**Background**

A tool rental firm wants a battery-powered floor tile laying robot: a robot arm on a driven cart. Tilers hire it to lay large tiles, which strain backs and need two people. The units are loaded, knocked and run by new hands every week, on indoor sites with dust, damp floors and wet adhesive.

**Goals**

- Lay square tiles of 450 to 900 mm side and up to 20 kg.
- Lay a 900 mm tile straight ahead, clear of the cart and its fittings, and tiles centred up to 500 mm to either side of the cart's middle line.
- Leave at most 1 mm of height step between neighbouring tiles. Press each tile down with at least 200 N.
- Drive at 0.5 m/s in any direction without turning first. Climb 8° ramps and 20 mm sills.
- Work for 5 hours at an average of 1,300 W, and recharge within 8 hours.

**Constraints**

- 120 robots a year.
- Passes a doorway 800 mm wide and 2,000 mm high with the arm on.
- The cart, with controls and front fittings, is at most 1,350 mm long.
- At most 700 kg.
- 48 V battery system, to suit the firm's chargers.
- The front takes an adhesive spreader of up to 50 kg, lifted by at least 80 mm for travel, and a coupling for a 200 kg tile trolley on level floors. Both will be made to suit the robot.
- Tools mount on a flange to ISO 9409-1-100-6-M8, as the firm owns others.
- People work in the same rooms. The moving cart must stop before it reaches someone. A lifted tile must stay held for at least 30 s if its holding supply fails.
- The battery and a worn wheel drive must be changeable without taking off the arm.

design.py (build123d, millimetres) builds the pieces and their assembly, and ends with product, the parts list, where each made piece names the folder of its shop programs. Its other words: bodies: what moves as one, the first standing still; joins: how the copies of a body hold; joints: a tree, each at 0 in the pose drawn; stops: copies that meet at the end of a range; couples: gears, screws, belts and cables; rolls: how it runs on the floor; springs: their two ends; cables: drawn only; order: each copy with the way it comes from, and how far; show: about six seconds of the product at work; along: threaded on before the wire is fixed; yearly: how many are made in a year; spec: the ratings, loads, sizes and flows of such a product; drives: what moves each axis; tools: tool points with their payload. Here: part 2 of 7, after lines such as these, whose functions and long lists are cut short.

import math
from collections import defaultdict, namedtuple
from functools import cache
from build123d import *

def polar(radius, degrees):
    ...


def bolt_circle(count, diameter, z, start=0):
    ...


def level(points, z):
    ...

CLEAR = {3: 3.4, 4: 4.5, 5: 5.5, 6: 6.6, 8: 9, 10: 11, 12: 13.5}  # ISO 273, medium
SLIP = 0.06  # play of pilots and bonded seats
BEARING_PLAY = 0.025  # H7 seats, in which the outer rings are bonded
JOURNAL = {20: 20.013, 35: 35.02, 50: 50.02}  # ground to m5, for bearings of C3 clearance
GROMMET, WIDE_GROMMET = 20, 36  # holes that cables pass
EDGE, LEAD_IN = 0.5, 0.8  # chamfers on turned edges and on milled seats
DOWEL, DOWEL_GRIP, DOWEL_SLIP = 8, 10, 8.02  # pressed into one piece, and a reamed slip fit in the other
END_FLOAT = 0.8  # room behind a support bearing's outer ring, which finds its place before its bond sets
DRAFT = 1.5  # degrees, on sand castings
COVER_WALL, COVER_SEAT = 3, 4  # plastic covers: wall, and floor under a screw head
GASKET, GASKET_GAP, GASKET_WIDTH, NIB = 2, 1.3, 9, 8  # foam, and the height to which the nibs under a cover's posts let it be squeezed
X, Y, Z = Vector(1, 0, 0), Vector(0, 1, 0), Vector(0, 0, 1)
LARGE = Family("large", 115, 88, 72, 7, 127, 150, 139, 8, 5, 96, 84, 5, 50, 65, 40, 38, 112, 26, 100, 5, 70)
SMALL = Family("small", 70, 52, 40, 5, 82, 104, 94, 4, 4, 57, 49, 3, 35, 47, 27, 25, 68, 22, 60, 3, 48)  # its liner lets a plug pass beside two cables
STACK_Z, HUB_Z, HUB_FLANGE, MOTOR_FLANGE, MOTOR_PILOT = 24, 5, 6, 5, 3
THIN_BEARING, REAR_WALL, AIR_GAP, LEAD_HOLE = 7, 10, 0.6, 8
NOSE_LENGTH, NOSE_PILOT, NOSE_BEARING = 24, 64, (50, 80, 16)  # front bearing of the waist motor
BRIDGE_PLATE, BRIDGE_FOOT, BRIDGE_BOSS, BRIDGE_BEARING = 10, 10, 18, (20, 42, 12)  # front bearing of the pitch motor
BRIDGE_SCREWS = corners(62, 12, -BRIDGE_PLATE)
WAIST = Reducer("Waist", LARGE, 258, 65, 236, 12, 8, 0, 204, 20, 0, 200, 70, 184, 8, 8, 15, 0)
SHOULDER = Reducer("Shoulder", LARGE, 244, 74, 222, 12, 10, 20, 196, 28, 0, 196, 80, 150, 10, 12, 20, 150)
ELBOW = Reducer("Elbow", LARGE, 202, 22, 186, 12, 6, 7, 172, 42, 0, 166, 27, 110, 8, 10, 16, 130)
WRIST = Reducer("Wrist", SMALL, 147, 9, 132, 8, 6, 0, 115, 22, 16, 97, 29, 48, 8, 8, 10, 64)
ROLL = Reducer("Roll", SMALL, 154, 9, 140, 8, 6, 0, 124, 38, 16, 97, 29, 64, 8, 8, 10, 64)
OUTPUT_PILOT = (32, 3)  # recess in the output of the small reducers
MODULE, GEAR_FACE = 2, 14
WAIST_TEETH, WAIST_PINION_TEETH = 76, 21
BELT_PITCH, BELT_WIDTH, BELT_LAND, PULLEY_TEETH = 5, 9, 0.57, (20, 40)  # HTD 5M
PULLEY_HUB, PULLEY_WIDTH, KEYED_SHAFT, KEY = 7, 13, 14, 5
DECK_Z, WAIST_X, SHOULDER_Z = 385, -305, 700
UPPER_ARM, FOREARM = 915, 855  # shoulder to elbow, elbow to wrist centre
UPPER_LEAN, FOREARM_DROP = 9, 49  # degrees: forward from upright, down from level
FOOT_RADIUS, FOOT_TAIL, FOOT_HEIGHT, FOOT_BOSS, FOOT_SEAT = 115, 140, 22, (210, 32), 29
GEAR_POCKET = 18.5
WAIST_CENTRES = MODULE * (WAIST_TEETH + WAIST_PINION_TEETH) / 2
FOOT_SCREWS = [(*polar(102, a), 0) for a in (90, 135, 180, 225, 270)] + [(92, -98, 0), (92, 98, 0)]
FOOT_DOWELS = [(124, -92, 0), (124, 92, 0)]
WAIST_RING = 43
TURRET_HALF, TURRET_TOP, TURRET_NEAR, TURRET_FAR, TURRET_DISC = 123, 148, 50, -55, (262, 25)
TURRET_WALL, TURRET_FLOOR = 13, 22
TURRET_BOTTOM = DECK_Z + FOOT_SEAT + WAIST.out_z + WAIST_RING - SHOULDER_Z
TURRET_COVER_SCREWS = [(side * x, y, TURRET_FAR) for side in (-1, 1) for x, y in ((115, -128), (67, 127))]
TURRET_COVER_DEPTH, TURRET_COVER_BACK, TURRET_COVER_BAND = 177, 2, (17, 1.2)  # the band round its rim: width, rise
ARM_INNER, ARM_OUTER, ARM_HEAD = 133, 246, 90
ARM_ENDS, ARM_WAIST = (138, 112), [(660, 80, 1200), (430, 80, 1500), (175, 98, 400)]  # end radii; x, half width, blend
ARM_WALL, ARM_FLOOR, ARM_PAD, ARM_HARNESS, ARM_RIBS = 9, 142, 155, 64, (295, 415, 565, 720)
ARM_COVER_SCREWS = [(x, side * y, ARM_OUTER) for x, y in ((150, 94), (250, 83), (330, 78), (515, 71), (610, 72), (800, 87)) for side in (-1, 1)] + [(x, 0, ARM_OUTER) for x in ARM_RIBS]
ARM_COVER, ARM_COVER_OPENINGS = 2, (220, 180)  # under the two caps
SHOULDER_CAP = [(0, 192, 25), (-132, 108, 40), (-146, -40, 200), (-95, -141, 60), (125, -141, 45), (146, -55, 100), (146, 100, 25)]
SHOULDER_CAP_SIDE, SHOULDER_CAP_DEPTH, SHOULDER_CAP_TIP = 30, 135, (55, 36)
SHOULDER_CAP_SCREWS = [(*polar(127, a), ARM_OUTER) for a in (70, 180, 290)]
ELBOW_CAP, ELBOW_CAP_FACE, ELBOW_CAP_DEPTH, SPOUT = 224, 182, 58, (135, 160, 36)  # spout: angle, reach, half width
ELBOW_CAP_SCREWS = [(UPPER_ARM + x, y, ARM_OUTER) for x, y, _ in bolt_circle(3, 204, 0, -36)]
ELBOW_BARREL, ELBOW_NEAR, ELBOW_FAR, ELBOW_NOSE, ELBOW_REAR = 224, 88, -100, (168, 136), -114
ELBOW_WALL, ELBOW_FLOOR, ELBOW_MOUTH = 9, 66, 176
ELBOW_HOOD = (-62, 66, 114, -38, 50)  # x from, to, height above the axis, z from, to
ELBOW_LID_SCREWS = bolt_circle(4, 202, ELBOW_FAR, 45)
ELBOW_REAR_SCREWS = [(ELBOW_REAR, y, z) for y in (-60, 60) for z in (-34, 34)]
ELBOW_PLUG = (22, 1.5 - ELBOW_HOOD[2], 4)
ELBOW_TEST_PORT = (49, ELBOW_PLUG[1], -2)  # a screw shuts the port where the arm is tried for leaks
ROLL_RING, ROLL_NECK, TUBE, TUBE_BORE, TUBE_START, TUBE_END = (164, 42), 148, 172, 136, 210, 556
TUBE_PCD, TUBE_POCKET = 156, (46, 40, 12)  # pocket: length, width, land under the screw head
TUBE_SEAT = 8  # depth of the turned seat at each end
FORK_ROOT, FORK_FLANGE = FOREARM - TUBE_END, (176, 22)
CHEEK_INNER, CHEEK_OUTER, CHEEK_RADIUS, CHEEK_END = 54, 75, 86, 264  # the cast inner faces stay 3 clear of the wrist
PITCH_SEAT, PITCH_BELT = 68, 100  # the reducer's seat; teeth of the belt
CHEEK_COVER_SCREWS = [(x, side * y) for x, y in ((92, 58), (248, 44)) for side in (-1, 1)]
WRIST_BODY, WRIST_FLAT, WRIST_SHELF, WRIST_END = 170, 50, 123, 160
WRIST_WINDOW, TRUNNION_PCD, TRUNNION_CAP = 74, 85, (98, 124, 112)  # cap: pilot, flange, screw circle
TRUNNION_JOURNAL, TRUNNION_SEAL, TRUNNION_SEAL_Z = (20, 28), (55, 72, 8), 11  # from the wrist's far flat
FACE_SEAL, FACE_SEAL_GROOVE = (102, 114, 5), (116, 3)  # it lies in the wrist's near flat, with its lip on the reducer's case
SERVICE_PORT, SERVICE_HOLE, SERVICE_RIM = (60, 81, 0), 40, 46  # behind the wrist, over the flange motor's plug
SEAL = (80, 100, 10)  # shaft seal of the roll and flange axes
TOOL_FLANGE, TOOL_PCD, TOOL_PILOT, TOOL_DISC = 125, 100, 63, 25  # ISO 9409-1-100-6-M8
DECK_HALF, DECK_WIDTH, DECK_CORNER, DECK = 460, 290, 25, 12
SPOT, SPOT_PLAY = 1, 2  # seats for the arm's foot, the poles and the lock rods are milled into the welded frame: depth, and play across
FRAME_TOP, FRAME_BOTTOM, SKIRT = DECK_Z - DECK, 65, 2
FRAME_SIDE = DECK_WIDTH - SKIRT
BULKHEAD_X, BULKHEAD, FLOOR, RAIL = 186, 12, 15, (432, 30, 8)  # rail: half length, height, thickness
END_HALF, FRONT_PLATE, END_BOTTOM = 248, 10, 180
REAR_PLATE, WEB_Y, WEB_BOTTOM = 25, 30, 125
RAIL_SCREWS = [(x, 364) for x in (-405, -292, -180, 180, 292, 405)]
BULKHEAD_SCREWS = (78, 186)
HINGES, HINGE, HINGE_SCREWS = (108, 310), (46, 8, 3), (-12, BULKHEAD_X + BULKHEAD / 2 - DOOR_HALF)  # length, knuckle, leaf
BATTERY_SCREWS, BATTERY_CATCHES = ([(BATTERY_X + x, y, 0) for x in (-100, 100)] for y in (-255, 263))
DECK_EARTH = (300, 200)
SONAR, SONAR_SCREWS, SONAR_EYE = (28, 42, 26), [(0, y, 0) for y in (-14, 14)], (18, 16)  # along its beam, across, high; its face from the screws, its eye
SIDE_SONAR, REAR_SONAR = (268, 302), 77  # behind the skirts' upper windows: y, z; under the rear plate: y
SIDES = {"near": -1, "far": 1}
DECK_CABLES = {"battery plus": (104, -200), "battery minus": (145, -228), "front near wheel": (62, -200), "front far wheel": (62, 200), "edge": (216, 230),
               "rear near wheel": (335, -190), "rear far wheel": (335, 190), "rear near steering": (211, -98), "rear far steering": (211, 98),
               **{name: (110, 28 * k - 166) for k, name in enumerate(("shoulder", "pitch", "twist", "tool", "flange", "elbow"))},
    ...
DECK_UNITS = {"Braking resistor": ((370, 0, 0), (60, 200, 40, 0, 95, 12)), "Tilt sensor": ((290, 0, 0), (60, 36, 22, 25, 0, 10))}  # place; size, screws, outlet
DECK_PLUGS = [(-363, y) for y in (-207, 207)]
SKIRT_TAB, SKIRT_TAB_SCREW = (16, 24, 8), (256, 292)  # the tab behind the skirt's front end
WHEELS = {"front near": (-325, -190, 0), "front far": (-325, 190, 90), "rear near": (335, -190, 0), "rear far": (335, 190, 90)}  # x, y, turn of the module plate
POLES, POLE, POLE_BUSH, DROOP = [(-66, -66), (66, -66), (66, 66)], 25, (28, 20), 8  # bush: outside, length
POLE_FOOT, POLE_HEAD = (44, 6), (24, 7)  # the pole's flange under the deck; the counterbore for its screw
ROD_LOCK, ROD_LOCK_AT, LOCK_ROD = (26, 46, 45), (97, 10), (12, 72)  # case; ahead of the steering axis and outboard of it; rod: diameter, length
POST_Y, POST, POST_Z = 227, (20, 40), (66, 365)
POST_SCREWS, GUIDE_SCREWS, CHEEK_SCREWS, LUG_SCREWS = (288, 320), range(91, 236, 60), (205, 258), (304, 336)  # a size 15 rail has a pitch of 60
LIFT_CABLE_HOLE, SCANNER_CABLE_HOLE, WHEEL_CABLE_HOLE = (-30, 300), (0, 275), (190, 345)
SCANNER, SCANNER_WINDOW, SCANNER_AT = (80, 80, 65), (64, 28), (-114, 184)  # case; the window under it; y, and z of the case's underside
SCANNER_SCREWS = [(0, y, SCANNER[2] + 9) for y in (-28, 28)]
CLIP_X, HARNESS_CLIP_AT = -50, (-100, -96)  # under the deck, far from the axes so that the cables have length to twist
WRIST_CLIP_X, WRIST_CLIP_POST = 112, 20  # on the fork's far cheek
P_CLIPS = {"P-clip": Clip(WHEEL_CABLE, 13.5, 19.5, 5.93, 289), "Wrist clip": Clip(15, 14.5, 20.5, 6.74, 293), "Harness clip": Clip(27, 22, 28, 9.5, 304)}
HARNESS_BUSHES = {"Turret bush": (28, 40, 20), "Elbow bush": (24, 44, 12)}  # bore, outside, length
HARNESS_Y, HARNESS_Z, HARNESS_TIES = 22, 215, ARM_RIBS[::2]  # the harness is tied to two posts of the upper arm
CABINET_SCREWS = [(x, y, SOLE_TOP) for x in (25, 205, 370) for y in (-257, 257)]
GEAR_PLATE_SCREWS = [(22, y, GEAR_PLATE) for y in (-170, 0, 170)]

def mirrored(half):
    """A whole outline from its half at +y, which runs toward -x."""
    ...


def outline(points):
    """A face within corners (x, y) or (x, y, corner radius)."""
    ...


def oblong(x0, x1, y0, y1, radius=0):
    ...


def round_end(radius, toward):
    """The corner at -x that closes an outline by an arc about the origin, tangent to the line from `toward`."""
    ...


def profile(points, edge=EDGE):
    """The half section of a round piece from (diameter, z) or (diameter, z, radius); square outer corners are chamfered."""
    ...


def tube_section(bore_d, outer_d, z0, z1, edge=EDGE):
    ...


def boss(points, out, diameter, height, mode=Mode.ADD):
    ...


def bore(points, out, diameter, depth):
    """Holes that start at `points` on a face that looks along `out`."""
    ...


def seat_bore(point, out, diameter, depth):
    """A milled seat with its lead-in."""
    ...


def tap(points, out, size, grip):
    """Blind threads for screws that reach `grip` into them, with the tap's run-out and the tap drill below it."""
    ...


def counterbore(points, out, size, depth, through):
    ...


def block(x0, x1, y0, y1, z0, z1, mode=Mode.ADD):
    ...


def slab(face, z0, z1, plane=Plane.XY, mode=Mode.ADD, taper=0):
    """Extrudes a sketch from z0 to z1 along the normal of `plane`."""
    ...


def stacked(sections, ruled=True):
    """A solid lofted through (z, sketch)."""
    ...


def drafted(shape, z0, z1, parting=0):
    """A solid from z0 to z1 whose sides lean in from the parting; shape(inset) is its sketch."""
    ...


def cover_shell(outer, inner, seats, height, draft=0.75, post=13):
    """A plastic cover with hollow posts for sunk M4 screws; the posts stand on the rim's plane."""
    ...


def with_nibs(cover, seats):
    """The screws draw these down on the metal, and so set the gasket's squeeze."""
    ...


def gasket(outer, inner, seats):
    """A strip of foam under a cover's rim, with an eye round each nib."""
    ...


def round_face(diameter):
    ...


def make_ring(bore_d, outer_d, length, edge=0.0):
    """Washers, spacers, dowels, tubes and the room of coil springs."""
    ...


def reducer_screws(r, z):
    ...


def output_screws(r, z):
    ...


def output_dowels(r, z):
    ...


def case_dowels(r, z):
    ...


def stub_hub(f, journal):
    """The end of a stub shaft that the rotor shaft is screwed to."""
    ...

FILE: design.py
def make_pitch_motor_bridge():
    f, (journal, seat, width), (x, y, _) = SMALL, BRIDGE_BEARING, BRIDGE_SCREWS[-1]
    plan = outline(mirrored([(x + 9, y + 9, 6), (42, f.flange / 2, 25), (-42, f.flange / 2, 25), (-x - 9, y + 9, 6)]))
    with BuildPart() as bridge:
        slab(plan, -BRIDGE_PLATE, BRIDGE_FOOT)
        block(7 - x, x - 7, -60, 60, 0, BRIDGE_FOOT, Mode.SUBTRACT)  # two feet stay
        boss([(0, 0, 0)], Z, f.stator, MOTOR_PILOT)
        boss([(0, 0, 0)], -Z, seat + 12, BRIDGE_BOSS)
        for diameter, depth in ((f.hub + 3, 4), (seat + BEARING_PLAY, 4 + width), (seat - 8, BRIDGE_BOSS)):
            bore([(0, 0, MOTOR_PILOT)], Z, diameter, MOTOR_PILOT + depth)
        bore(bolt_circle(f.screws, f.pcd, 0, 45), Z, f.screw, BRIDGE_PLATE)
        bore(level(BRIDGE_SCREWS, BRIDGE_FOOT), Z, 7.5, BRIDGE_FOOT + BRIDGE_PLATE)  # wide, so that the belt can be tightened
    return bridge.part


PITCH_PULLEY_Z = -BRIDGE_BOSS - 1
PITCH_KEY_Z, KEY_LENGTH = PITCH_PULLEY_Z - 10, 16


def key_outline():
    return oblong(-KEY_LENGTH / 2, KEY_LENGTH / 2, -KEY / 2, KEY / 2, KEY / 2)


def make_pitch_stub():
    end, journal = PITCH_PULLEY_Z - PULLEY_HUB - PULLEY_WIDTH, BRIDGE_BEARING[0]
    with BuildPart() as stub:
        revolve(profile([(0, end), (KEYED_SHAFT - 0.03, end), (KEYED_SHAFT - 0.03, PITCH_PULLEY_Z), (JOURNAL[journal], PITCH_PULLEY_Z), *stub_hub(SMALL, journal)], 0.3), Axis.Z)
        bore(bolt_circle(4, SMALL.hub_pcd, HUB_Z, 45), Z, SMALL.hub_screw, HUB_Z + 3)
        slab(key_outline(), KEYED_SHAFT / 2 - 3, KEYED_SHAFT, Plane((0, 0, PITCH_KEY_Z), x_dir=Z, z_dir=X), Mode.SUBTRACT)  # keyseat, DIN 6885
    return stub.part


def make_key():
    with BuildPart() as key:
        slab(key_outline(), 0, KEY)
    return key.part


def keyed_bore(z0, z1):
    bore([(0, 0, z1)], Z, KEYED_SHAFT, z1 - z0)
    block(0, KEYED_SHAFT / 2 + 2.3, -KEY / 2, KEY / 2, z0, z1, Mode.SUBTRACT)


def keyed_shaft(z0, z1):
    """The shaft end of a bought motor or gearbox, with its key."""
    boss([(0, 0, z0)], Z, KEYED_SHAFT - 0.03, z1 - z0)
    block(0, KEYED_SHAFT / 2 + 2, 0.02 - KEY / 2, KEY / 2 - 0.02, z1 - KEY_LENGTH - 2, z1 - 1)


def pitch_radius(teeth):
    return teeth * BELT_PITCH / (2 * math.pi)


def pulley_body(teeth, hub):
    tip, top = pitch_radius(teeth) - BELT_LAND, PULLEY_HUB + PULLEY_WIDTH
    grooves = [polar(r, k * 360 / teeth + math.degrees(u / tip)) for k in range(teeth) for r, u in ((tip, -1.9), (tip - 2.2, -1.1), (tip - 2.2, 1.1), (tip, 1.9))]
    with BuildPart() as pulley:
        slab(outline(grooves), PULLEY_HUB + 1.5, top - 1.5)
        boss([(0, 0, PULLEY_HUB), (0, 0, top - 1.5)], Z, 2 * tip + 5, 1.5)
        boss([(0, 0, 0)], Z, hub, PULLEY_HUB)
    return pulley.part


def make_keyed_pulley(teeth):
    with BuildPart() as pulley:
        add(pulley_body(teeth, 30))
        keyed_bore(0, PULLEY_HUB + PULLEY_WIDTH)
        bore([(15, 0, PULLEY_HUB / 2)], X, 4, 8)
    return pulley.part


def make_pitch_pulley():
    top = PULLEY_HUB + PULLEY_WIDTH
    with BuildPart() as pulley:
        add(pulley_body(PULLEY_TEETH[1], SMALL.hub))
        boss([(0, 0, 0)], -Z, SMALL.through + 6 - SLIP, 3)
        bore([(0, 0, top)], Z, SMALL.through, top + 3)
        bore(bolt_circle(4, SMALL.hub_pcd, top, 45), Z, CLEAR[SMALL.hub_screw], top)
    return pulley.part


def make_set_screw():
    with BuildPart() as screw:
        revolve(profile([(0, -6), (3.1, -6), (4, -5.5), (4, 0), (0, 0)], 0), Axis.Z)
        with BuildSketch():
            RegularPolygon(1, 6, major_radius=False)
        extrude(amount=-2, mode=Mode.SUBTRACT)
    return screw.part


def belt_run(teeth):
    """The distance between the pulleys of a belt with so many teeth, and the slant of its runs."""
    small, large = map(pitch_radius, PULLEY_TEETH)
    centres = teeth * BELT_PITCH / 2
    for _ in range(20):
        slant = math.asin((large - small) / centres)
        centres = (teeth * BELT_PITCH - small * (math.pi - 2 * slant) - large * (math.pi + 2 * slant)) / (2 * math.cos(slant))
    return centres, math.degrees(slant)


def make_belt(teeth):
    """The large pulley is at the origin, the small one on +x; a tooth lies on -x."""
    (small, large), (centres, slant) = map(pitch_radius, PULLEY_TEETH), belt_run(teeth)
    wrap, run = large * math.radians(90 + slant), centres * math.cos(math.radians(slant))

    def along(s, out):
        if s > teeth * BELT_PITCH / 2:
            x, y = along(teeth * BELT_PITCH - s, out)
            return x, -y
        if s < wrap:
            return polar(large + out, 180 - math.degrees(s / large))
        if s < wrap + run:
            return tuple(Vector(polar(large + out, 90 - slant)) + Vector(polar(s - wrap, -slant)))[:2]
        x, y = polar(small + out, 90 - slant - math.degrees((s - wrap - run) / small))
        return centres + x, y

    inside = [along(k * BELT_PITCH + u, -BELT_LAND - depth) for k in range(teeth) for u, depth in ((-1.7, 0), (-0.8, 1.9), (0.8, 1.9), (1.7, 0))]
    back = [(centres + small + 1.2, (small + 1.2) * math.tan(math.radians(90 - slant) / 2), small + 1.2), (-large - 1.2, (large + 1.2) * math.tan(math.radians(90 + slant) / 2), large + 1.2)]
    with BuildPart() as belt:
        slab(outline(mirrored(back)), -BELT_WIDTH / 2, BELT_WIDTH / 2)
        slab(outline(inside), -BELT_WIDTH / 2, BELT_WIDTH / 2, mode=Mode.SUBTRACT)
    return belt.part


# ======== The arm


def foot_outline(out=0):
    return outline(mirrored([(FOOT_TAIL + out, FOOT_RADIUS + out, 8 + out), (-FOOT_RADIUS - out, FOOT_RADIUS + out, FOOT_RADIUS + out)]))


def make_foot():
    """z = 0 is the deck's face, into which the foot is let."""
    with BuildPart() as foot:
        slab(foot_outline(), -SPOT, FOOT_HEIGHT)
        boss([(0, 0, 0)], Z, *FOOT_BOSS)
        bore([(0, 0, FOOT_BOSS[1])], Z, WAIST.output, FOOT_BOSS[1] - FOOT_SEAT)
        bore([(0, 0, FOOT_SEAT)], Z, LARGE.hub + 4, FOOT_SEAT + SPOT)
        bore([(0, 0, -SPOT)], -Z, MODULE * WAIST_TEETH + 10, GEAR_POCKET + SPOT)
        bore([(WAIST_CENTRES, 0, -SPOT)], -Z, MODULE * WAIST_PINION_TEETH + 10, GEAR_POCKET + SPOT)
        counterbore(output_screws(WAIST, -SPOT), -Z, WAIST.out_screw, 9 + SPOT, FOOT_SEAT + SPOT)
        tap(level(FOOT_SCREWS, -SPOT), -Z, 8, 13 + SPOT)
        bore(level(FOOT_DOWELS, -SPOT), -Z, 8, FOOT_HEIGHT + SPOT)
    return foot.part


def make_waist_ring():
    with BuildPart() as ring:
        revolve(profile([(WAIST.body, 0), (WAIST.outer, 0), (WAIST.outer, WAIST_RING), (WAIST.body + 8 - SLIP, WAIST_RING), (WAIST.body + 8 - SLIP, WAIST_RING + 3), (WAIST.body, WAIST_RING + 3)], 0.8), Axis.Z)
        bore(reducer_screws(WAIST, WAIST_RING), Z, CLEAR[WAIST.screw], WAIST_RING)
    return ring.part


def turret_outline(inset, bottom):
    half = [(TURRET_HALF - inset - 10, bottom, 5), (TURRET_HALF - inset, bottom + 18, 20), (TURRET_HALF - inset, TURRET_TOP - inset, 104 - inset)]
    return outline(half + [(-x, y, r) for x, y, r in half[::-1]])


def turret_form(stock=0):
    """`stock` is the machining allowance on the faces that are milled."""
    radius, top = TURRET_DISC[0] / 2, TURRET_BOTTOM + TURRET_DISC[1]
    fall = radius * math.tan(math.radians(DRAFT))
    disc = [(TURRET_BOTTOM - stock, -radius), (top - fall, -radius), (top, 0), (top - fall, radius), (TURRET_BOTTOM - stock, radius)] + [(TURRET_BOTTOM - stock - fall, 0)] * bool(stock)
    with BuildPart() as turret:
        slab(outline(disc), -radius, radius, Plane.YZ)
        boss([(0, top + 1, 0)], -Y, 2 * radius, 50, Mode.INTERSECT)
        add(drafted(lambda inset: turret_outline(inset, top - 7 + inset), TURRET_FAR - stock, TURRET_NEAR + stock))
    return turret.part


def turret_room(past=1):
    """The inside of the turret; `past` is how far it runs out at both sides."""
    floor = TURRET_BOTTOM + TURRET_DISC[1] + 8
    with BuildPart() as core:
        add(drafted(lambda inset: turret_outline(TURRET_WALL + inset, floor + inset), TURRET_FAR - past, TURRET_FLOOR, TURRET_FAR))
        fillet(core.edges().group_by(Axis.Z)[-1], 4)
        boss([(0, 0, TURRET_FLOOR)], Z, SHOULDER.body - 8, TURRET_NEAR - TURRET_FLOOR + past)
    return core.part


def make_turret():
    with BuildPart() as turret:
        add(turret_form())
        add(turret_room(), mode=Mode.SUBTRACT)
        seat_bore((0, 0, TURRET_NEAR), Z, SHOULDER.body, TURRET_NEAR - TURRET_FLOOR + 2)
        tap(reducer_screws(SHOULDER, TURRET_NEAR), Z, SHOULDER.screw, 16)
        bore([(0, TURRET_BOTTOM, 0)], -Y, WAIST.body + 8, 4)
        bore([(0, TURRET_BOTTOM, 0)], -Y, HARNESS_BUSHES["Turret bush"][1], 45)
        tap([(x, TURRET_BOTTOM, y) for x, y, _ in reducer_screws(WAIST, 0)], -Y, WAIST.screw, 12)
        tap(TURRET_COVER_SCREWS, -Z, 4, 10)
    return turret.part


def turret_cover_plan(half, y0, y1, r0, r1):
    return outline([(-half, y0, r0), (half, y0, r0), (half, y1, r1), (-half, y1, r1)])


def turret_cover_rim(inset):
    return turret_cover_plan(TURRET_HALF + 1 - inset, TURRET_BOTTOM + TURRET_DISC[1] + 2 + inset, TURRET_TOP + 8 - inset, 10 - inset, 100 - inset)


def make_turret_cover():
    """z runs away from the turret."""
    band, rise = TURRET_COVER_BAND

    def form(inset, z0):
        low, half = TURRET_BOTTOM + TURRET_DISC[1] + 2 + inset, TURRET_HALF + 1 - inset
        return stacked([(z0, turret_cover_rim(inset)), (band - inset / 4, turret_cover_rim(inset + 0.5)), (band + 2 - inset / 4, turret_cover_rim(inset + 0.5 + rise)),
                        (55 - inset / 3, turret_cover_plan(half - 2.5, low + 3, TURRET_TOP + 2 - inset, 16 - inset, 92 - inset)),
                        (TURRET_COVER_DEPTH - inset, turret_cover_plan(half - 12, inset - 38, 38 - inset, 16 - inset, 16 - inset))])
    return with_nibs(cover_shell(form(0, 0), form(COVER_WALL + 0.5, -1), level(TURRET_COVER_SCREWS, 0), TURRET_COVER_DEPTH), TURRET_COVER_SCREWS)


def turret_mouth():
    return turret_outline(TURRET_WALL + 1, TURRET_BOTTOM + TURRET_DISC[1] + 10)


def make_turret_cover_back():
    """Shuts the cover where it stands above the casting."""
    with BuildPart() as back:
        slab(turret_cover_rim(0), 0, TURRET_COVER_BACK)
        slab(turret_mouth(), 0, TURRET_COVER_BACK, mode=Mode.SUBTRACT)
        bore(level(TURRET_COVER_SCREWS, TURRET_COVER_BACK), Z, CLEAR[4], TURRET_COVER_BACK)
    return back.part


def make_turret_gasket():
    return gasket(turret_cover_rim(0), turret_mouth(), TURRET_COVER_SCREWS)


def arm_outline(inset):
    waist = [(x, y - inset, blend + inset) for x, y, blend in ARM_WAIST]
    x, y, r = round_end(ARM_ENDS[1] - inset, (UPPER_ARM - waist[0][0], waist[0][1]))
    return outline(mirrored([(UPPER_ARM - x, y, r), *waist, round_end(ARM_ENDS[0] - inset, waist[-1])]))


def head_outline(inset, tail):
    """The upper arm's head where it swells toward the elbow."""
    x, y, r = round_end(ARM_ENDS[1] - inset, (tail, 62))
    return outline(mirrored([(UPPER_ARM - x, y, r), (UPPER_ARM - tail, 62, 56)]))


def arm_draft(z):
    return (ARM_OUTER - z) * math.tan(math.radians(DRAFT))


def drafted_boss(x, y, d, z0, z1):
    return Solid.make_cone(d / 2, d / 2 - abs(z1 - z0) * math.tan(math.radians(DRAFT)), abs(z1 - z0), Plane((x, y, z0), z_dir=(0, 0, z1 - z0)))


def upper_arm_form(stock=0):
    """The outside of the upper arm; it parts at its rim."""
    side = lambda z, more=0: (z, arm_outline(arm_draft(z) + more))
    with BuildPart() as form:
        add(stacked([side(ARM_INNER, 9), side(ARM_INNER + 3, 3), side(ARM_INNER + 10), side(ARM_OUTER + stock)]))
        add(stacked([(ARM_HEAD - stock, head_outline(5.5 + stock / 20, 108 - stock)), (ARM_HEAD + 22, head_outline(4.5, 130)), (ARM_INNER + 11, head_outline(3.2, 215))]))
        add(drafted_boss(0, 0, SHOULDER.output + 14, ARM_INNER + 1, ARM_INNER - 6 - stock))
    return form.part


def upper_arm_room(stock=0, past=1):
    """The inside of the upper arm, round its pad, ribs and posts; `past` is how far it runs out at both sides."""
    wall, rim = lambda z, more=0: (z, arm_outline(arm_draft(z) + ARM_WALL + more)), ARM_OUTER + stock
    with BuildPart() as core:
        add(stacked([wall(ARM_FLOOR, 5), wall(ARM_FLOOR + 5), wall(rim), wall(rim + past, past / 12)]))
        add(drafted_boss(0, 0, SHOULDER.out_pcd + 40, ARM_FLOOR - 1, ARM_PAD + stock), mode=Mode.SUBTRACT)
        for x in ARM_RIBS:
            add(drafted(lambda inset: oblong(x - 4 + inset, x + 4 - inset, -95, 95), ARM_FLOOR - 1, ARM_FLOOR + 45, ARM_FLOOR), mode=Mode.SUBTRACT)
        for x, y, _ in ARM_COVER_SCREWS + SHOULDER_CAP_SCREWS + ELBOW_CAP_SCREWS:  # posts; those at the rim lean on the wall
            add(drafted_boss(x, y, 17, ARM_FLOOR - 1, rim), mode=Mode.SUBTRACT)
        add(drafted_boss(UPPER_ARM, 0, ELBOW.body - 6, ARM_FLOOR + 1, ARM_HEAD - stock - past))
    return core.part


def make_upper_arm():
    head = [(UPPER_ARM + x, y, z) for x, y, z in reducer_screws(ELBOW, ARM_HEAD + ELBOW.flange)]
    with BuildPart() as arm:
        add(upper_arm_form())
        add(upper_arm_room(), mode=Mode.SUBTRACT)
        seat_bore((0, 0, ARM_INNER - 6), -Z, SHOULDER.output, 3)
        bore(output_dowels(SHOULDER, ARM_PAD), Z, DOWEL_SLIP, ARM_PAD - ARM_INNER + 4)
        bore([(0, 0, ARM_PAD)], Z, ARM_HARNESS, ARM_PAD - ARM_INNER + 4)
        bore(output_screws(SHOULDER, ARM_PAD), Z, CLEAR[SHOULDER.out_screw], ARM_PAD - ARM_INNER + 4)
        bore([(UPPER_ARM, 0, ARM_HEAD)], -Z, ELBOW.outer + 2, ELBOW.flange)
        seat_bore((UPPER_ARM, 0, ARM_HEAD + ELBOW.flange), -Z, ELBOW.body, ARM_FLOOR - ARM_HEAD - ELBOW.flange + 1)
        bore([(UPPER_ARM + x, y, z) for x, y, z in case_dowels(ELBOW, ARM_HEAD + ELBOW.flange)], -Z, DOWEL_SLIP, ARM_FLOOR + 5 - ARM_HEAD - ELBOW.flange)
        tap(head, -Z, ELBOW.screw, 15)
        tap(ARM_COVER_SCREWS + SHOULDER_CAP_SCREWS + ELBOW_CAP_SCREWS, Z, 4, 8)
    return arm.part


def make_cable_tie():
    """Crossed: one turn round the cast post, and one round the harness beside it."""
    post, bundle = 17 - 2 * (HARNESS_Z - 2.4 - ARM_FLOOR) * math.tan(math.radians(DRAFT)), 28
    with BuildPart() as tie:
        revolve(tube_section(post, post + 3, -2.4, 2.4, 0), Axis.Z)
        boss([(-2.4, HARNESS_Y, 0)], X, bundle + 3, 4.8)
        bore([(2.4, HARNESS_Y, 0)], X, bundle, 4.8)
    return tie.part


def upright(points):
    return Plane(Rot(0, 0, -90 - UPPER_LEAN)) * outline(points)


def shoulder_cap_corners(inset):
    return [tuple(size * (1 - inset / 140) for size in corner) for corner in SHOULDER_CAP]


def spout_outline(inset, radius):
    angle, reach, half = SPOUT
    return Plane(Rot(0, 0, -angle)) * oblong(40, reach - inset, inset - half, half - inset, radius)


def elbow_cap_rim(inset):
    with BuildSketch() as rim:
        Circle(ELBOW_CAP / 2 - inset)
        add(spout_outline(inset, max(8 - inset, 3)))
    return rim.sketch


def elbow_cap_seats():
    return [(x - UPPER_ARM, y, 0) for x, y, _ in ELBOW_CAP_SCREWS]


def make_arm_cover():
    """It lies on a bead of sealant that does not set, and is the back of both caps where they stand out beyond the casting."""
    with BuildPart() as cover:
        for face in (arm_outline(1), upright(SHOULDER_CAP), Pos(UPPER_ARM, 0) * elbow_cap_rim(0)):
            slab(face, 0, ARM_COVER)
        bore([(0, 0, ARM_COVER)], Z, ARM_COVER_OPENINGS[0], ARM_COVER)
        bore([(UPPER_ARM, 0, ARM_COVER)], Z, ARM_COVER_OPENINGS[1], ARM_COVER)
        bore(level(ARM_COVER_SCREWS + SHOULDER_CAP_SCREWS + ELBOW_CAP_SCREWS, ARM_COVER), Z, CLEAR[4], ARM_COVER)
    return cover.part


def make_shoulder_cap():
    def form(inset, z0):
        w, h = SHOULDER_CAP_TIP[0] - inset / 2, SHOULDER_CAP_TIP[1] - inset / 2
        tip = [(0, h + 14, 30), (-w, h, 24), (-w - 3, -h / 3, 40), (14 - w, -h, 24), (w - 8, -h, 20), (w + 2, -h / 3, 30), (w, h, 22)]
        rim, (side, depth) = shoulder_cap_corners(inset + 2.8), (SHOULDER_CAP_SIDE - inset / 2, SHOULDER_CAP_DEPTH - inset)
        between = lambda k: [tuple(a + k * (b - a) for a, b in zip(*pair)) for pair in zip(rim, tip)]
        crown = [(side + (depth - side) * rise, between(k)) for rise, k in ((0, 0), (0.13, 0.05), (0.52, 0.42), (0.86, 0.76), (0.97, 0.92), (1, 1.08))]
        return stacked([(z0, upright(shoulder_cap_corners(inset))), (side, upright(rim))]) + stacked([(z, upright(p)) for z, p in crown], False)

    arch = lambda w: upright([(-w, 165), (w, 165), (w, 194 + w, w), (-w, 194 + w, w)])
    band = lambda inset, z0, z1: stacked([(z0, arch(26 - inset)), (z1, arch(25.7 - inset))]) - stacked([(z0, arch(14 + inset)), (z1, arch(14.3 + inset))])
    with BuildPart() as cap:
        add(cover_shell(form(0, 0), form(COVER_WALL, -1), level(SHOULDER_CAP_SCREWS, 0), SHOULDER_CAP_DEPTH))
        block(-200, 200, -200, 200, SHOULDER_CAP_DEPTH, SHOULDER_CAP_DEPTH + 5, Mode.SUBTRACT)
        add(band(0, 0, 10) - form(1, -1))  # cable tie arch
        add(band(2.5, -1, 7.5) - form(-1.5, -1), mode=Mode.SUBTRACT)
    return with_nibs(cap.part, SHOULDER_CAP_SCREWS)


def make_shoulder_gasket():
    return gasket(upright(SHOULDER_CAP), round_face(ARM_COVER_OPENINGS[0] + 10), SHOULDER_CAP_SCREWS)


def make_elbow_cap():
    def form(inset, z0):
        spout = lambda less: spout_outline(inset + less, 8 - inset)
        with BuildPart() as body:
            revolve(profile([(0, z0), (ELBOW_CAP - 2 * inset, z0), (ELBOW_CAP - 1 - 2 * inset, 14 - inset / 2, 4), (ELBOW_CAP_FACE + 12 - 2 * inset, 32 - inset / 2, 8),
                             (ELBOW_CAP_FACE + 4 - 2 * inset, ELBOW_CAP_DEPTH - inset, 6 - inset), (0, ELBOW_CAP_DEPTH - inset)], 0), Axis.Z)
            add(stacked([(z0, spout(0)), (36 - inset, spout(1)), (48 - inset, spout(7 - inset))]))
        return body.part
    return with_nibs(cover_shell(form(0, 0), form(COVER_WALL, -1), elbow_cap_seats(), ELBOW_CAP_DEPTH, post=14.6), elbow_cap_seats())

def make_elbow_cap_gasket():
    return gasket(elbow_cap_rim(0), elbow_cap_rim(GASKET_WIDTH), elbow_cap_seats())


def about_x(points):
    """A solid of revolution about x, from (diameter, x)."""
    return Solid.revolve(Plane.YZ * profile(points, 0), 360, Axis.X)


def beyond_face(x, stock, plane=Plane.XZ):
    """What lies beyond the stock on a face at x, which rises toward the parting for draft; `plane` holds x and the pull."""
    return Solid.extrude(plane.offset(-150) * outline([(x + stock, -90), (x + stock + 2, 0), (x + stock, 90), (x + 30, 90), (x + 30, -90)]), plane.z_dir * 300)


@cache
def elbow_form(stock=0, grown=0):
    """The outside of the elbow housing."""
    (nose, end), (x0, x1, high, z0, z1), lean = ELBOW_NOSE, ELBOW_HOOD, 2 * math.tan(math.radians(DRAFT))
    near, far, barrel = ELBOW_NEAR + stock + grown, ELBOW_FAR - stock - grown, ELBOW_BARREL + 2 * grown
    with BuildPart() as form:
        revolve(profile([(0, far), (barrel + far * lean, far), (barrel, 0), (barrel - near * lean, near), (0, near)], 0), Axis.Z)
        add(about_x([(0, 40), (nose + 14, 40), (nose + 2, 100, 80), (nose, end + 2 * stock), (0, end + 2 * stock)]) & Solid.make_box(300, 300, near - far - 2, Plane((0, -150, far + 1))))
        hood = lambda out, side: Plane.XZ * outline([(x0 - out, 0, 60), (x0 - out + 4, z0 - side, 20), (x1 + out - 4, z0 - side, 20), (x1 + out, 0, 60), (x1 + out - 4, z1 + side, 20), (x0 - out + 4, z1 + side, 20)])
        sloping = Solid.make_loft([hood(grown + 0.6 * down, grown + 0.5 * down).moved(Pos(0, down - high - 2 - grown, 0)).outer_wire() for down in (0, 62)], True)
        add(sloping & drafted(lambda inset: oblong(-200, 200, inset - high - 1 - grown, -20), far, near))
        add(drafted(lambda inset: oblong(ELBOW_REAR - grown - (stock + 1.4 - inset if stock else 0), -60, inset - 70 - grown, 70 - inset + grown), -48 - grown, 48 + grown))
        if stock:
            add(beyond_face(end, stock), mode=Mode.SUBTRACT)
    return form.part


def elbow_room(past=1):
    """The inside of the elbow housing; `past` is how far it runs out of the three openings."""
    (nose, end), (x0, x1, high, z0, z1), room = ELBOW_NOSE, ELBOW_HOOD, ELBOW_BARREL - 2 * ELBOW_WALL - 4
    with BuildPart() as core:
        revolve(profile([(0, ELBOW_FAR - past), (ELBOW_MOUTH, ELBOW_FAR - past), (ELBOW_MOUTH, ELBOW_FAR + 17), (room, ELBOW_FAR + 26, 4), (room, ELBOW_FLOOR - 2, 5), (0, ELBOW_FLOOR - 2)], 0), Axis.Z)
        add(about_x([(0, 40), (126, 40), (126, end - 32, 4), (ROLL.body - 6, end - 24), (ROLL.body - 6, end + past), (0, end + past)]))
        slab(oblong(x0 + 10, x1 - 10, ELBOW_WALL + 3 - high, -20, 5), z0 + ELBOW_WALL, z1 - ELBOW_WALL)
        slab(rear_mouth(), ELBOW_REAR - past, -60, Plane.YZ)
    return core.part


def make_elbow_housing():
    end, plug = ELBOW_NOSE[1], [(ELBOW_PLUG[0], ELBOW_PLUG[1] - 4, ELBOW_PLUG[2])]
    with BuildPart() as housing:
        add(elbow_form())
        add(elbow_room(), mode=Mode.SUBTRACT)
        seat_bore((0, 0, ELBOW_NEAR), Z, ELBOW.output, 3)
        bore(output_dowels(ELBOW, ELBOW_NEAR - 3), Z, DOWEL_SLIP, DOWEL_GRIP + 2)
        bore([(0, 0, ELBOW_NEAR)], Z, HARNESS_BUSHES["Elbow bush"][1], ELBOW_NEAR - ELBOW_FLOOR + 4)
        bore(output_screws(ELBOW, ELBOW_FLOOR - 2), -Z, CLEAR[ELBOW.out_screw], ELBOW_NEAR - ELBOW_FLOOR + 2)
        bore(output_screws(ELBOW, ELBOW_FLOOR - 2), -Z, 2 * ELBOW.out_screw + 1, 2)  # spot faces for the washers
        seat_bore((end, 0, 0), X, ROLL.body, 34)
        tap([(end, x, y) for x, y, _ in reducer_screws(ROLL, 0)], X, ROLL.screw, 12)
        tap(ELBOW_LID_SCREWS, -Z, 4, 10)
        tap(ELBOW_REAR_SCREWS, -X, 4, 10)
        bore(plug, -Y, 41, 4)
        bore(plug, -Y, 12, 30)
        bore([Vector(ELBOW_TEST_PORT) - Y * 4], -Y, 12, 4)
        bore([ELBOW_TEST_PORT], -Y, 4, 16)
    return housing.part


def make_elbow_lid():
    form = lambda inset, z0: Solid.revolve(profile([(0, z0), (ELBOW_BARREL - 4 - 2 * inset, z0), (ELBOW_BARREL - 8 - 2 * inset, 30 - inset / 2, 14 - inset), (150, 44 - inset, 40), (0, 44 - inset)], 0), 360, Axis.Z)
    return with_nibs(cover_shell(form(0, 0), form(COVER_WALL, -1), level(ELBOW_LID_SCREWS, 0), 44), ELBOW_LID_SCREWS)


def make_elbow_lid_gasket():
    return gasket(round_face(ELBOW_BARREL - 5), round_face(ELBOW_BARREL - 5 - 2 * GASKET_WIDTH), ELBOW_LID_SCREWS)


def rear_mouth(out=0):
    """The opening in the elbow housing's rear face."""
    return oblong(-48 - out, 48 + out, -36 - out, 36 + out, 10 + out)


def rear_seats():
    return [(y, -z, 0) for _, y, z in ELBOW_REAR_SCREWS]


def make_roll_cover_gasket():
    return gasket(rear_mouth(GASKET_WIDTH), rear_mouth(), rear_seats())


def make_roll_motor_cover():
    """z runs back along the forearm from the elbow housing's rear face, x across it and y along the elbow's axis."""
    def form(inset, z0):
        plan = lambda high, less: oblong(inset - high, 80 - inset - less, inset + less - 60, 60 - inset - less, 16 - inset)
        return stacked([(z0, plan(116, 0)), (4 - inset, plan(116, 0)), (12 - inset, plan(106, 1)), (28 - inset, plan(70, 4)), (34 - inset, plan(56, 11))])
    seat = Location(Plane((ELBOW_REAR, 0, 0), x_dir=Y, z_dir=-X))
    with BuildPart() as cover:
        collar = Solid.extrude(rear_mouth(6), Z * 40) - Solid.extrude(rear_mouth(6 - COVER_WALL), Z * 40)  # it presses on the gasket
        add(cover_shell(form(0, -50), form(COVER_WALL, -51) - collar, rear_seats(), 40))
        add(seat.inverse() * (elbow_form(0, 1.2) - Solid.make_box(20, 300, 300, Plane((ELBOW_REAR - 20, -150, -150)))), mode=Mode.SUBTRACT)
    return with_nibs(cover.part, rear_seats())


def make_screw_plug(collar):
    with BuildPart() as plug:
        revolve(profile([(0, -10), (12, -10), (12, 0), (collar, 0), (collar - 2, 5), (collar - 12, 5), (collar - 14, 2), (0, 2)], 0), Axis.Z)
    return plug.part


def seal_ring(r, outer, z0, top):
    """Clamps a small reducer's flange and carries the shaft seal; z as for the reducer."""
    front = r.flange + r.front
    skirt = [(r.outer + 1, r.flange), (r.outer + 1, z0)] if z0 < r.flange else []
    with BuildPart() as ring:
        revolve(profile([(r.body, r.flange), *skirt, (outer, z0), (outer, top), (SEAL[1], top), (SEAL[1], r.out_z + 1), (r.output + 0.8, r.out_z + 1), (r.output + 0.8, front + 0.5), (r.body, front + 0.5)]), Axis.Z)
        counterbore(reducer_screws(r, top), Z, r.screw, top - 23, top - r.flange)
    return ring.part


def make_roll_seal_ring():
    return seal_ring(ROLL, ROLL_RING[0], 0.5, ROLL_RING[1])


def make_flange_seal_ring():
    return seal_ring(WRIST, WRIST.outer, WRIST.flange, WRIST.out_z + SEAL[2] + 2)


def make_face_seal():
    """As fitted: free, its lip stands 1.5 higher and its bore is 8% under the seat."""
    bore_d, outer_d, width = FACE_SEAL
    with BuildPart() as seal:
        revolve(profile([(bore_d, 0), (outer_d - 4, 0), (outer_d - 4, 2.2), (bore_d + 4, 2.4), (outer_d, width - 0.6), (outer_d, width), (outer_d - 3, width), (bore_d, 3)], 0), Axis.Z)
    return seal.part


def make_service_plug():
    """As fitted: free, its ribbed shank is 1 larger."""
    with BuildPart() as plug:
        revolve(profile([(0, -1), (SERVICE_HOLE - 6, -1), (SERVICE_HOLE - 6, -7), (SERVICE_HOLE - 1.5, -7), (SERVICE_HOLE, -5), (SERVICE_HOLE, 0), (SERVICE_RIM, 0), (SERVICE_RIM - 2, 2), (0, 2)], 0), Axis.Z)
    return plug.part


def make_shaft_seal(bore_d, outer_d, width):
    """As fitted: free, its rim is 0.3 larger and its lip 1.5 smaller."""
    with BuildPart() as seal:
        revolve(profile([(outer_d, 0), (outer_d, width), (bore_d + 3, width), (bore_d, 4), (bore_d, 3), (bore_d + 4, 1), (bore_d + 6, 1), (bore_d + 6, width - 2), (outer_d - 4, width - 2), (outer_d - 4, 0)], 0), Axis.Z)
    return seal.part


ROLL_HUB = TUBE_START - ELBOW_NOSE[1] - ROLL.out_z


def output_spigot():
    """The start of a hub's section: its bore for the harness, and the spigot that centres it in the reducer's output."""
    pilot, depth = OUTPUT_PILOT
    return [(24, 0.5 - depth), (pilot - 0.03, 0.5 - depth), (pilot - 0.03, 0)]


def make_roll_hub():
    neck, lip = ROLL_RING[1] + 1 - ROLL.out_z, ROLL_HUB - 11
    with BuildPart() as hub:
        revolve(profile([*output_spigot(), (SEAL[0], 0), (SEAL[0], neck), (ROLL_NECK, neck), (ROLL_NECK, lip), (TUBE - 4, lip), (TUBE, lip + 2), (TUBE, ROLL_HUB), (TUBE_BORE - SLIP, ROLL_HUB), (TUBE_BORE - SLIP, ROLL_HUB + 4),
                         (TUBE_BORE - 14, ROLL_HUB + 4), (TUBE_BORE - 14, 25), (24, 25)]), Axis.Z)
        bore(output_screws(ROLL, 25), Z, CLEAR[ROLL.out_screw], 25)
        bore(output_dowels(ROLL, 25), Z, DOWEL_SLIP, 25)
        counterbore(bolt_circle(8, TUBE_PCD + 3, lip), -Z, 5, 5, 11)
    return hub.part


def make_forearm_tube():
    length, (pocket, width, land) = TUBE_END - TUBE_START, TUBE_POCKET
    with BuildPart() as tube:
        revolve(profile([(TUBE_BORE, 0), (TUBE, 0), (TUBE, length), (TUBE_BORE, length), (TUBE_BORE, length - TUBE_SEAT), (TUBE_BORE - 2, length - TUBE_SEAT), (TUBE_BORE - 2, TUBE_SEAT), (TUBE_BORE, TUBE_SEAT)], 0.4), Axis.Z)
        tap(bolt_circle(8, TUBE_PCD + 3, 0), -Z, 5, 10)
        for k in range(6):
            side = Plane(Rot(0, 0, 60 * k + 30) * Plane.YZ.location)
            slab(oblong(-width / 2, width / 2, length - land - pocket, length - land, 6.5), TUBE_PCD / 2 - 7, TUBE, side, Mode.SUBTRACT)
        bore(bolt_circle(6, TUBE_PCD, length, 30), Z, CLEAR[8], land + 1)
    return tube.part


def cheek_outline(inset, end=CHEEK_END):
    waist = (135, 64 - inset, 300)
    return outline(mirrored([(end - inset, 60 - inset, 20 - inset / 2), waist, round_end(CHEEK_RADIUS - inset, waist)]))


def fork_form(stock=0):
    """The fork's outside. It parts on y = 0, so its stock thickens toward that plane."""
    flange, root, lean = FORK_FLANGE[0], FORK_ROOT - FORK_FLANGE[1], math.tan(math.radians(DRAFT))
    ridge = lambda z, sense: [(-100, z - sense * 14 * lean * bool(stock)), *[(0, z + sense * 86 * lean)] * bool(stock), (100, z - sense * 14 * lean * bool(stock))]
    outer, gap = CHEEK_OUTER + stock, [(-100, CHEEK_INNER + 1.6), (0, CHEEK_INNER - 1), (100, CHEEK_INNER + 1.6)]
    with BuildPart() as form:
        slab(cheek_outline(0, root - 2), -CHEEK_OUTER - 5, CHEEK_OUTER + 5)
        add(about_x([(0, 150), (116, 150), (134, 175, 150), (160, 222, 150), (flange - 4, root - 8), (flange - 4, root), (flange, root), (flange, FORK_ROOT + 2 * stock), (0, FORK_ROOT + 2 * stock)]))
        if stock:
            add(beyond_face(FORK_ROOT, stock, Plane.XY), mode=Mode.SUBTRACT)
        for sense in (-1, 1):
            slab(outline(ridge(sense * outer, sense) + [(100, sense * 120), (-100, sense * 120)]), -100, CHEEK_END + 4 - stock, Plane.YZ, Mode.SUBTRACT)
        crotch = Solid.extrude(Plane.XY.offset(-70) * outline([(-100, -100), (160, -100), (103, 0, 90), (160, 100), (-100, 100)]), Z * 140)
        add(crotch & Solid.extrude(Plane.YZ.offset(-100) * outline(gap + [(y, -z) for y, z in gap[::-1]]), X * 300), mode=Mode.SUBTRACT)
    return form.part


def pitch_motor_x():
    return belt_run(PITCH_BELT)[0]


def fork_room(past=1):
    with BuildPart() as core:
        add(about_x([(0, 165), (100, 165), (142, 225, 100), (150, 258, 10), (118, 276), (118, FORK_ROOT + past), (0, FORK_ROOT + past)]) & Solid.make_box(400, 200, 118, Plane((0, -100, -59))))
        slab(outline(mirrored([(215, 49, 10), (146, 49, 20), (118, 0, 70)])), -59, 59)
        slab(oblong(pitch_motor_x() - 46, pitch_motor_x() + 46, -44, 44, 44), 0, CHEEK_OUTER + past)  # the motor goes in here
        slab(oblong(pitch_motor_x(), pitch_motor_x() + 56, -14, 14, 3), 0, CHEEK_OUTER + past)  # and its socket here
        slab(oblong(145, 215, -32, 32, 20), -CHEEK_OUTER - past, 0)  # the harness comes out here
    return core.part


def make_fork():
    pilot, _, pcd = TRUNNION_CAP
    with BuildPart() as fork:
        add(fork_form())
        add(fork_room(), mode=Mode.SUBTRACT)
        bore([(FORK_ROOT, 0, 0)], X, TUBE_BORE, 5)
        tap([(FORK_ROOT, x, y) for x, y, _ in bolt_circle(6, TUBE_PCD, 0, 30)], X, 8, 13)
        bore([(0, 0, CHEEK_OUTER)], Z, WRIST.outer + 1, CHEEK_OUTER - PITCH_SEAT)
        seat_bore((0, 0, PITCH_SEAT), Z, WRIST.body, 23)
        bore(reducer_screws(WRIST, PITCH_SEAT), Z, WRIST.screw, 20)
        tap([(pitch_motor_x() + x, y, CHEEK_OUTER) for x, y, _ in BRIDGE_SCREWS], Z, 5, 9)
        seat_bore((0, 0, -CHEEK_OUTER), -Z, pilot, 30)
        tap(bolt_circle(4, pcd, -CHEEK_OUTER, 45), -Z, 4, 10)
        tap([(WRIST_CLIP_X, P_CLIPS["Wrist clip"].screw, -CHEEK_OUTER)], -Z, 5, 9)
        for sense in (-1, 1):
            tap(level(CHEEK_COVER_SCREWS, sense * CHEEK_OUTER), Z * sense, 4, 10)
    return fork.part


def make_fork_spigot():
    """Centres the fork on the forearm tube."""
    return make_ring(TUBE_BORE - 12, TUBE_BORE - SLIP, 12, EDGE)


def make_cheek_cover(depth):
    def form(inset, z0):
        steps = ((z0, 0), (0.4 * depth, 0.7), (0.5 * depth, 3), (depth - 6 - inset / 2, 6), (depth - inset, 12))
        return stacked([(z, cheek_outline(less + inset)) for z, less in steps])
    return with_nibs(cover_shell(form(0, 0), form(COVER_WALL + 0.5, -1), level(CHEEK_COVER_SCREWS, 0), depth), CHEEK_COVER_SCREWS)


def make_cheek_gasket():
    return gasket(cheek_outline(0), cheek_outline(GASKET_WIDTH), CHEEK_COVER_SCREWS)


def wrist_form(stock=0):
    end = WRIST_END + 2 * stock
    with BuildPart() as form:
        add(about_x([(0, -WRIST_BODY / 2), (WRIST_BODY, -WRIST_BODY / 2, WRIST_BODY / 2 - 0.01), (WRIST_BODY, WRIST_END - 22, 30), (WRIST.outer + 5, WRIST_END), *[(WRIST.outer + 4, end)] * bool(stock), (0, end)]))
        if stock:
            add(beyond_face(WRIST_END, stock), mode=Mode.SUBTRACT)
        for sense in (-1, 1):
            flat = sense * (WRIST_FLAT + stock)
            slab(outline([(-100, flat), (WRIST_SHELF, flat, 5), (WRIST_SHELF + 2, sense * 100), (-100, sense * 100)]), -100, 100, Plane.XZ, Mode.SUBTRACT)
    return form.part


def wrist_room(past=1):
    inner = WRIST_BODY - 18
    with BuildPart() as core:
        add(about_x([(0, -inner / 2), (inner, -inner / 2, inner / 2 - 0.01), (inner, WRIST_END - 40, 8), (WRIST.body - 6, WRIST_END - 26), (0, WRIST_END - 26)]))
        slab(outline(mirrored([(WRIST_END, 43.5), (68, 43.5), (58, 35), (-90, 35)])), -100, 100, Plane.XZ, Mode.INTERSECT)
        boss([(WRIST_END - 29, 0, 0)], X, WRIST.body - 6, 29 + past)
        boss([(0, 0, 0)], -Z, WRIST_WINDOW - 6, WRIST_FLAT + past)
    return core.part


def make_wrist_body():
    with BuildPart() as wrist:
        add(wrist_form())
        add(wrist_room(), mode=Mode.SUBTRACT)
        seat_bore((0, 0, WRIST_FLAT), Z, WRIST.output, 2)
        revolve(tube_section(FACE_SEAL[0], FACE_SEAL_GROOVE[0], WRIST_FLAT - FACE_SEAL_GROOVE[1], WRIST_FLAT, 0), Axis.Z, mode=Mode.SUBTRACT)
        boss([SERVICE_PORT], Y, SERVICE_RIM + 1, 6, Mode.SUBTRACT)
        bore([SERVICE_PORT], Y, SERVICE_HOLE, 10)
        bore(output_dowels(WRIST, WRIST_FLAT), Z, DOWEL_SLIP, WRIST_FLAT - 35)
        bore(output_screws(WRIST, 35), -Z, CLEAR[WRIST.out_screw], WRIST_FLAT - 35)
        bore(output_screws(WRIST, 35), -Z, 2 * WRIST.out_screw + 1, 2)  # spot faces for the washers
        bore([(0, 0, -WRIST_FLAT)], -Z, WRIST_WINDOW, 16)
        bore(bolt_circle(4, TRUNNION_PCD, -WRIST_FLAT, 45), -Z, 4, 16)
        seat_bore((WRIST_END, 0, 0), X, WRIST.body, 30)
        tap([(WRIST_END, x, y) for x, y, _ in reducer_screws(WRIST, 0)], X, WRIST.screw, 12)
    return wrist.part


def make_trunnion():
    """z runs outward from the wrist's far flat."""
    seat, end = TRUNNION_JOURNAL
    with BuildPart() as trunnion:
        revolve(profile([(38, -4), (WRIST_WINDOW - SLIP, -4), (WRIST_WINDOW - SLIP, 0), (95, 0), (95, 6), (TRUNNION_SEAL[0], 6), (TRUNNION_SEAL[0], seat - 1.5), (LARGE.stub + 3.6, seat), (JOURNAL[LARGE.stub], seat), (JOURNAL[LARGE.stub], end), (38, end)]), Axis.Z)
        bore(bolt_circle(4, TRUNNION_PCD, 6, 45), Z, CLEAR[4], 6)
    return trunnion.part


def make_trunnion_cap():
    (pilot, flange, pcd), face, shoulder = TRUNNION_CAP, CHEEK_OUTER - WRIST_FLAT, TRUNNION_JOURNAL[0] + THIN_BEARING + END_FLOAT
    (_, seat, width), mouth = TRUNNION_SEAL, TRUNNION_SEAL_Z
    with BuildPart() as cap:
        revolve(profile([(LARGE.bearing + BEARING_PLAY, mouth + width), (seat, mouth + width), (seat, mouth), (pilot - SLIP, mouth), (pilot - SLIP, face), (flange, face), (flange, face + 6),
                         (LARGE.bearing - 4, face + 6), (LARGE.bearing - 4, shoulder), (LARGE.bearing + BEARING_PLAY, shoulder)]), Axis.Z)
        bore(bolt_circle(4, pcd, face + 6, 45), Z, CLEAR[4], 6)
    return cap.part


TOOL_NECK = SEAL[2] + 3
TOOL_FACE = TOOL_NECK + TOOL_DISC


def make_tool_flange():
    with BuildPart() as flange:
        revolve(profile([*output_spigot(), (SEAL[0], 0), (SEAL[0], TOOL_NECK), (TOOL_FLANGE, TOOL_NECK), (TOOL_FLANGE, TOOL_FACE), (TOOL_PILOT, TOOL_FACE), (TOOL_PILOT, TOOL_FACE - 18), (24, TOOL_FACE - 18)]), Axis.Z)
        bore(output_screws(WRIST, TOOL_FACE - 18), Z, CLEAR[WRIST.out_screw], TOOL_FACE - 18)
        tap(bolt_circle(6, TOOL_PCD, TOOL_FACE), Z, 8, 13)
        bore(output_dowels(WRIST, 0), -Z, DOWEL_SLIP, DOWEL_GRIP + 2)
        bore([(*polar(TOOL_PCD / 2, 90), TOOL_FACE)], Z, 8, 10)
    return flange.part


# ======== Frame and skirts


def pole_places():
    return [spot_on(x, y, turn, p) for x, y, turn in WHEELS.values() for p in POLES]


def spot_on(x, y, turn, point):
    return tuple((Pos(x, y, 0) * Rot(0, 0, turn) * Pos(*point)).position)[:2]


def lock_places():
    return [(x - ROD_LOCK_AT[0], y + math.copysign(ROD_LOCK_AT[1], y)) for x, y, _ in WHEELS.values()]


def deck_clips():
    """The clips under the deck: name, middle of the bundle."""
    return [("Harness clip", *HARNESS_CLIP_AT, -1)] + [("P-clip", CLIP_X, side * WHEEL_CABLE_HOLE[0], side) for side in (-1, 1)]


def deck_unit_screws(z):
    return [p for at, (_, _, _, dx, dy, _) in DECK_UNITS.values() for p in beside([at], dx, dy, z)]


def make_deck(seats=True):
    """The `seats` are milled after welding."""
    on_foot = lambda points: [(WAIST_X + p[0], p[1], DECK) for p in points]
    motor = (WAIST_X + WAIST_CENTRES, 0, DECK)
    with BuildPart() as deck:
        slab(oblong(-DECK_HALF, DECK_HALF, -DECK_WIDTH, DECK_WIDTH, DECK_CORNER), 0, DECK)
        slab(oblong(-130, -45, -62, 62, 8), 0, DECK, mode=Mode.SUBTRACT)  # service opening behind the foot
        bore(level(DECK_CABLES.values(), DECK), Z, GROMMET, DECK)
        bore(deck_unit_screws(DECK), Z, 4, DECK)
        bore(level(DECK_PLUGS, DECK), Z, 12, DECK)
        bore(on_foot([(0, 0)]), Z, LARGE.liner + 4, DECK)
        bore([motor], Z, NOSE_PILOT, DECK)
        bore([(motor[0] + x, -y, DECK) for x, y, _ in bolt_circle(LARGE.screws, LARGE.pcd, 0, 22.5)[1::2]], Z, LARGE.screw, DECK)
        bore(on_foot(FOOT_SCREWS), Z, CLEAR[8], DECK)
        bore(on_foot(FOOT_DOWELS), Z, 8.05, DECK)
        bore(level(pole_places(), DECK), Z, CLEAR[12], DECK)
        bore(level(pole_places(), DECK), Z, *POLE_HEAD)
        bore(level(lock_places(), DECK), Z, 8, DECK)
        tap([(x, y + side * P_CLIPS[name].screw, 0) for name, x, y, side in deck_clips()], -Z, 5, 6)
        bore(level([DECK_EARTH], DECK), Z, 5, DECK)
        bore(level(CABINET_SCREWS + GEAR_PLATE_SCREWS, DECK), Z, 6, DECK)
        if seats:
            bore(level(pole_places(), 0), -Z, POLE_FOOT[0] + SPOT_PLAY, SPOT)
            bore(level(lock_places(), 0), -Z, LOCK_ROD[0] + 2 * SPOT_PLAY, SPOT)
            slab(Pos(WAIST_X, 0) * foot_outline(SPOT_PLAY / 2), DECK - SPOT, DECK, mode=Mode.SUBTRACT)
    return deck.part


def sonar_places():
    """Each looks along its own x."""
    (y, z), places = SIDE_SONAR, {}
    for side, sense in SIDES.items():
        for end, along in (("front", -1), ("rear", 1)):
            places[f"{end} {side} sonar"] = Location(Plane((along * (BULKHEAD_X + BULKHEAD), sense * y, z), x_dir=Y * sense, z_dir=X * along))
        places[f"back {side} sonar"] = Location(Plane((DECK_HALF - SONAR_EYE[0], sense * REAR_SONAR, END_BOTTOM), x_dir=X, z_dir=-Z))
    return places


def make_sonar():
    (long, wide, high), (face, eye) = SONAR, SONAR_EYE
    with BuildPart() as sonar:
        slab(oblong(face - long, face, -wide / 2, wide / 2, 3), 0, high)
        bore([(face, 0, high - eye / 2 - 2)], X, eye, 1.5)
        counterbore(level(SONAR_SCREWS, high), Z, 4, 5, high)
    return sonar.part


def make_bulkhead(front):
    """x runs across the cart and y up."""
    notch = [(FRAME_SIDE, FRAME_BOTTOM), (FRAME_SIDE, FRAME_TOP - RAIL[1] - 0.3), (FRAME_SIDE - RAIL[2], FRAME_TOP - RAIL[1] - 0.3), (FRAME_SIDE - RAIL[2], FRAME_TOP)]
    motor = [(115, FRAME_TOP), (115, 335, 15), (82, 300, 15), (82, 170, 30)] * front
    with BuildPart() as wall:
        slab(outline(notch + motor + [(-p[0], *p[1:]) for p in (notch + motor)[::-1]]), 0, BULKHEAD)
        for side in (-1, 1):
            tap([(side * FRAME_SIDE, z, BULKHEAD / 2) for z in BULKHEAD_SCREWS], X * side, 4, 8)
            bore([(side * SIDE_SONAR[0], SIDE_SONAR[1] + dz, BULKHEAD) for _, dz, _ in SONAR_SCREWS], Z, 4, BULKHEAD)
        if front:
            bore([(side * WHEEL_CABLE_HOLE[0], WHEEL_CABLE_HOLE[1], BULKHEAD) for side in (-1, 1)], Z, WIDE_GROMMET, BULKHEAD)
        else:
            tap([(-FRAME_SIDE, z + dz, BULKHEAD / 2) for z in HINGES for dz in (-14, 14)], -X, 4, 7)
    return wall.part


def make_front_bulkhead():
    return make_bulkhead(True)


def make_rear_bulkhead():
    return make_bulkhead(False)


def make_battery_floor():
    with BuildPart() as floor:
        slab(oblong(-BULKHEAD_X, BULKHEAD_X, -FRAME_SIDE, FRAME_SIDE), 0, FLOOR)
        bore(level(BATTERY_SCREWS + BATTERY_CATCHES, FLOOR), Z, 8, FLOOR)
    return floor.part


def make_side_rail():
    with BuildPart() as rail:
        slab(oblong(-RAIL[0], RAIL[0], -RAIL[1], 0), 0, RAIL[2])
        bore([(x, z - FRAME_TOP, RAIL[2]) for x, z in RAIL_SCREWS], Z, 4, RAIL[2])
    return rail.part


def make_front_plate():
    with BuildPart() as plate:
        slab(outline([(-END_HALF, FRAME_TOP), (-END_HALF, END_BOTTOM, 10), (END_HALF, END_BOTTOM, 10), (END_HALF, FRAME_TOP)]), 0, FRONT_PLATE)
        bore([(y, z, FRONT_PLATE) for y in (-POST_Y, POST_Y) for z in POST_SCREWS], Z, 8, FRONT_PLATE)
        bore(level([LIFT_CABLE_HOLE, SCANNER_CABLE_HOLE], FRONT_PLATE), Z, GROMMET, FRONT_PLATE)
        bore([(SCANNER_AT[0] + y, SCANNER_AT[1] + z, FRONT_PLATE) for _, y, z in SCANNER_SCREWS], Z, 5, FRONT_PLATE)
    return plate.part


def make_skirt_tab():
    wide, high, thick = SKIRT_TAB
    with BuildPart() as tab:
        slab(oblong(-wide / 2, wide / 2, -high / 2, high / 2), 0, thick)
        bore([(0, 0, thick)], Z, 4, thick)
    return tab.part


def make_rear_plate():
    with BuildPart() as plate:
        slab(outline([(-END_HALF, FRAME_TOP), (-END_HALF, END_BOTTOM, 10), (END_HALF, END_BOTTOM, 10), (END_HALF, FRAME_TOP)]), 0, REAR_PLATE)
        tap([(side * REAR_SONAR + y, END_BOTTOM, REAR_PLATE - SONAR_EYE[0]) for side in (-1, 1) for _, y, _ in SONAR_SCREWS], -Y, 4, 9)
    return plate.part


def make_rear_web():
    """Between the rear bulkhead and the rear plate; y runs up."""
    front, rear = BULKHEAD_X + BULKHEAD, DECK_HALF - REAR_PLATE
    with BuildPart() as web:
        slab(outline([(front, FRAME_TOP), (front, WEB_BOTTOM), (rear - 55, WEB_BOTTOM, 20), (rear, END_BOTTOM), (rear, FRAME_TOP)]), 0, REAR_PLATE)
    return web.part


def skirt_screws():
    return RAIL_SCREWS + [(side * (BULKHEAD_X + BULKHEAD / 2), z) for side in (-1, 1) for z in BULKHEAD_SCREWS]
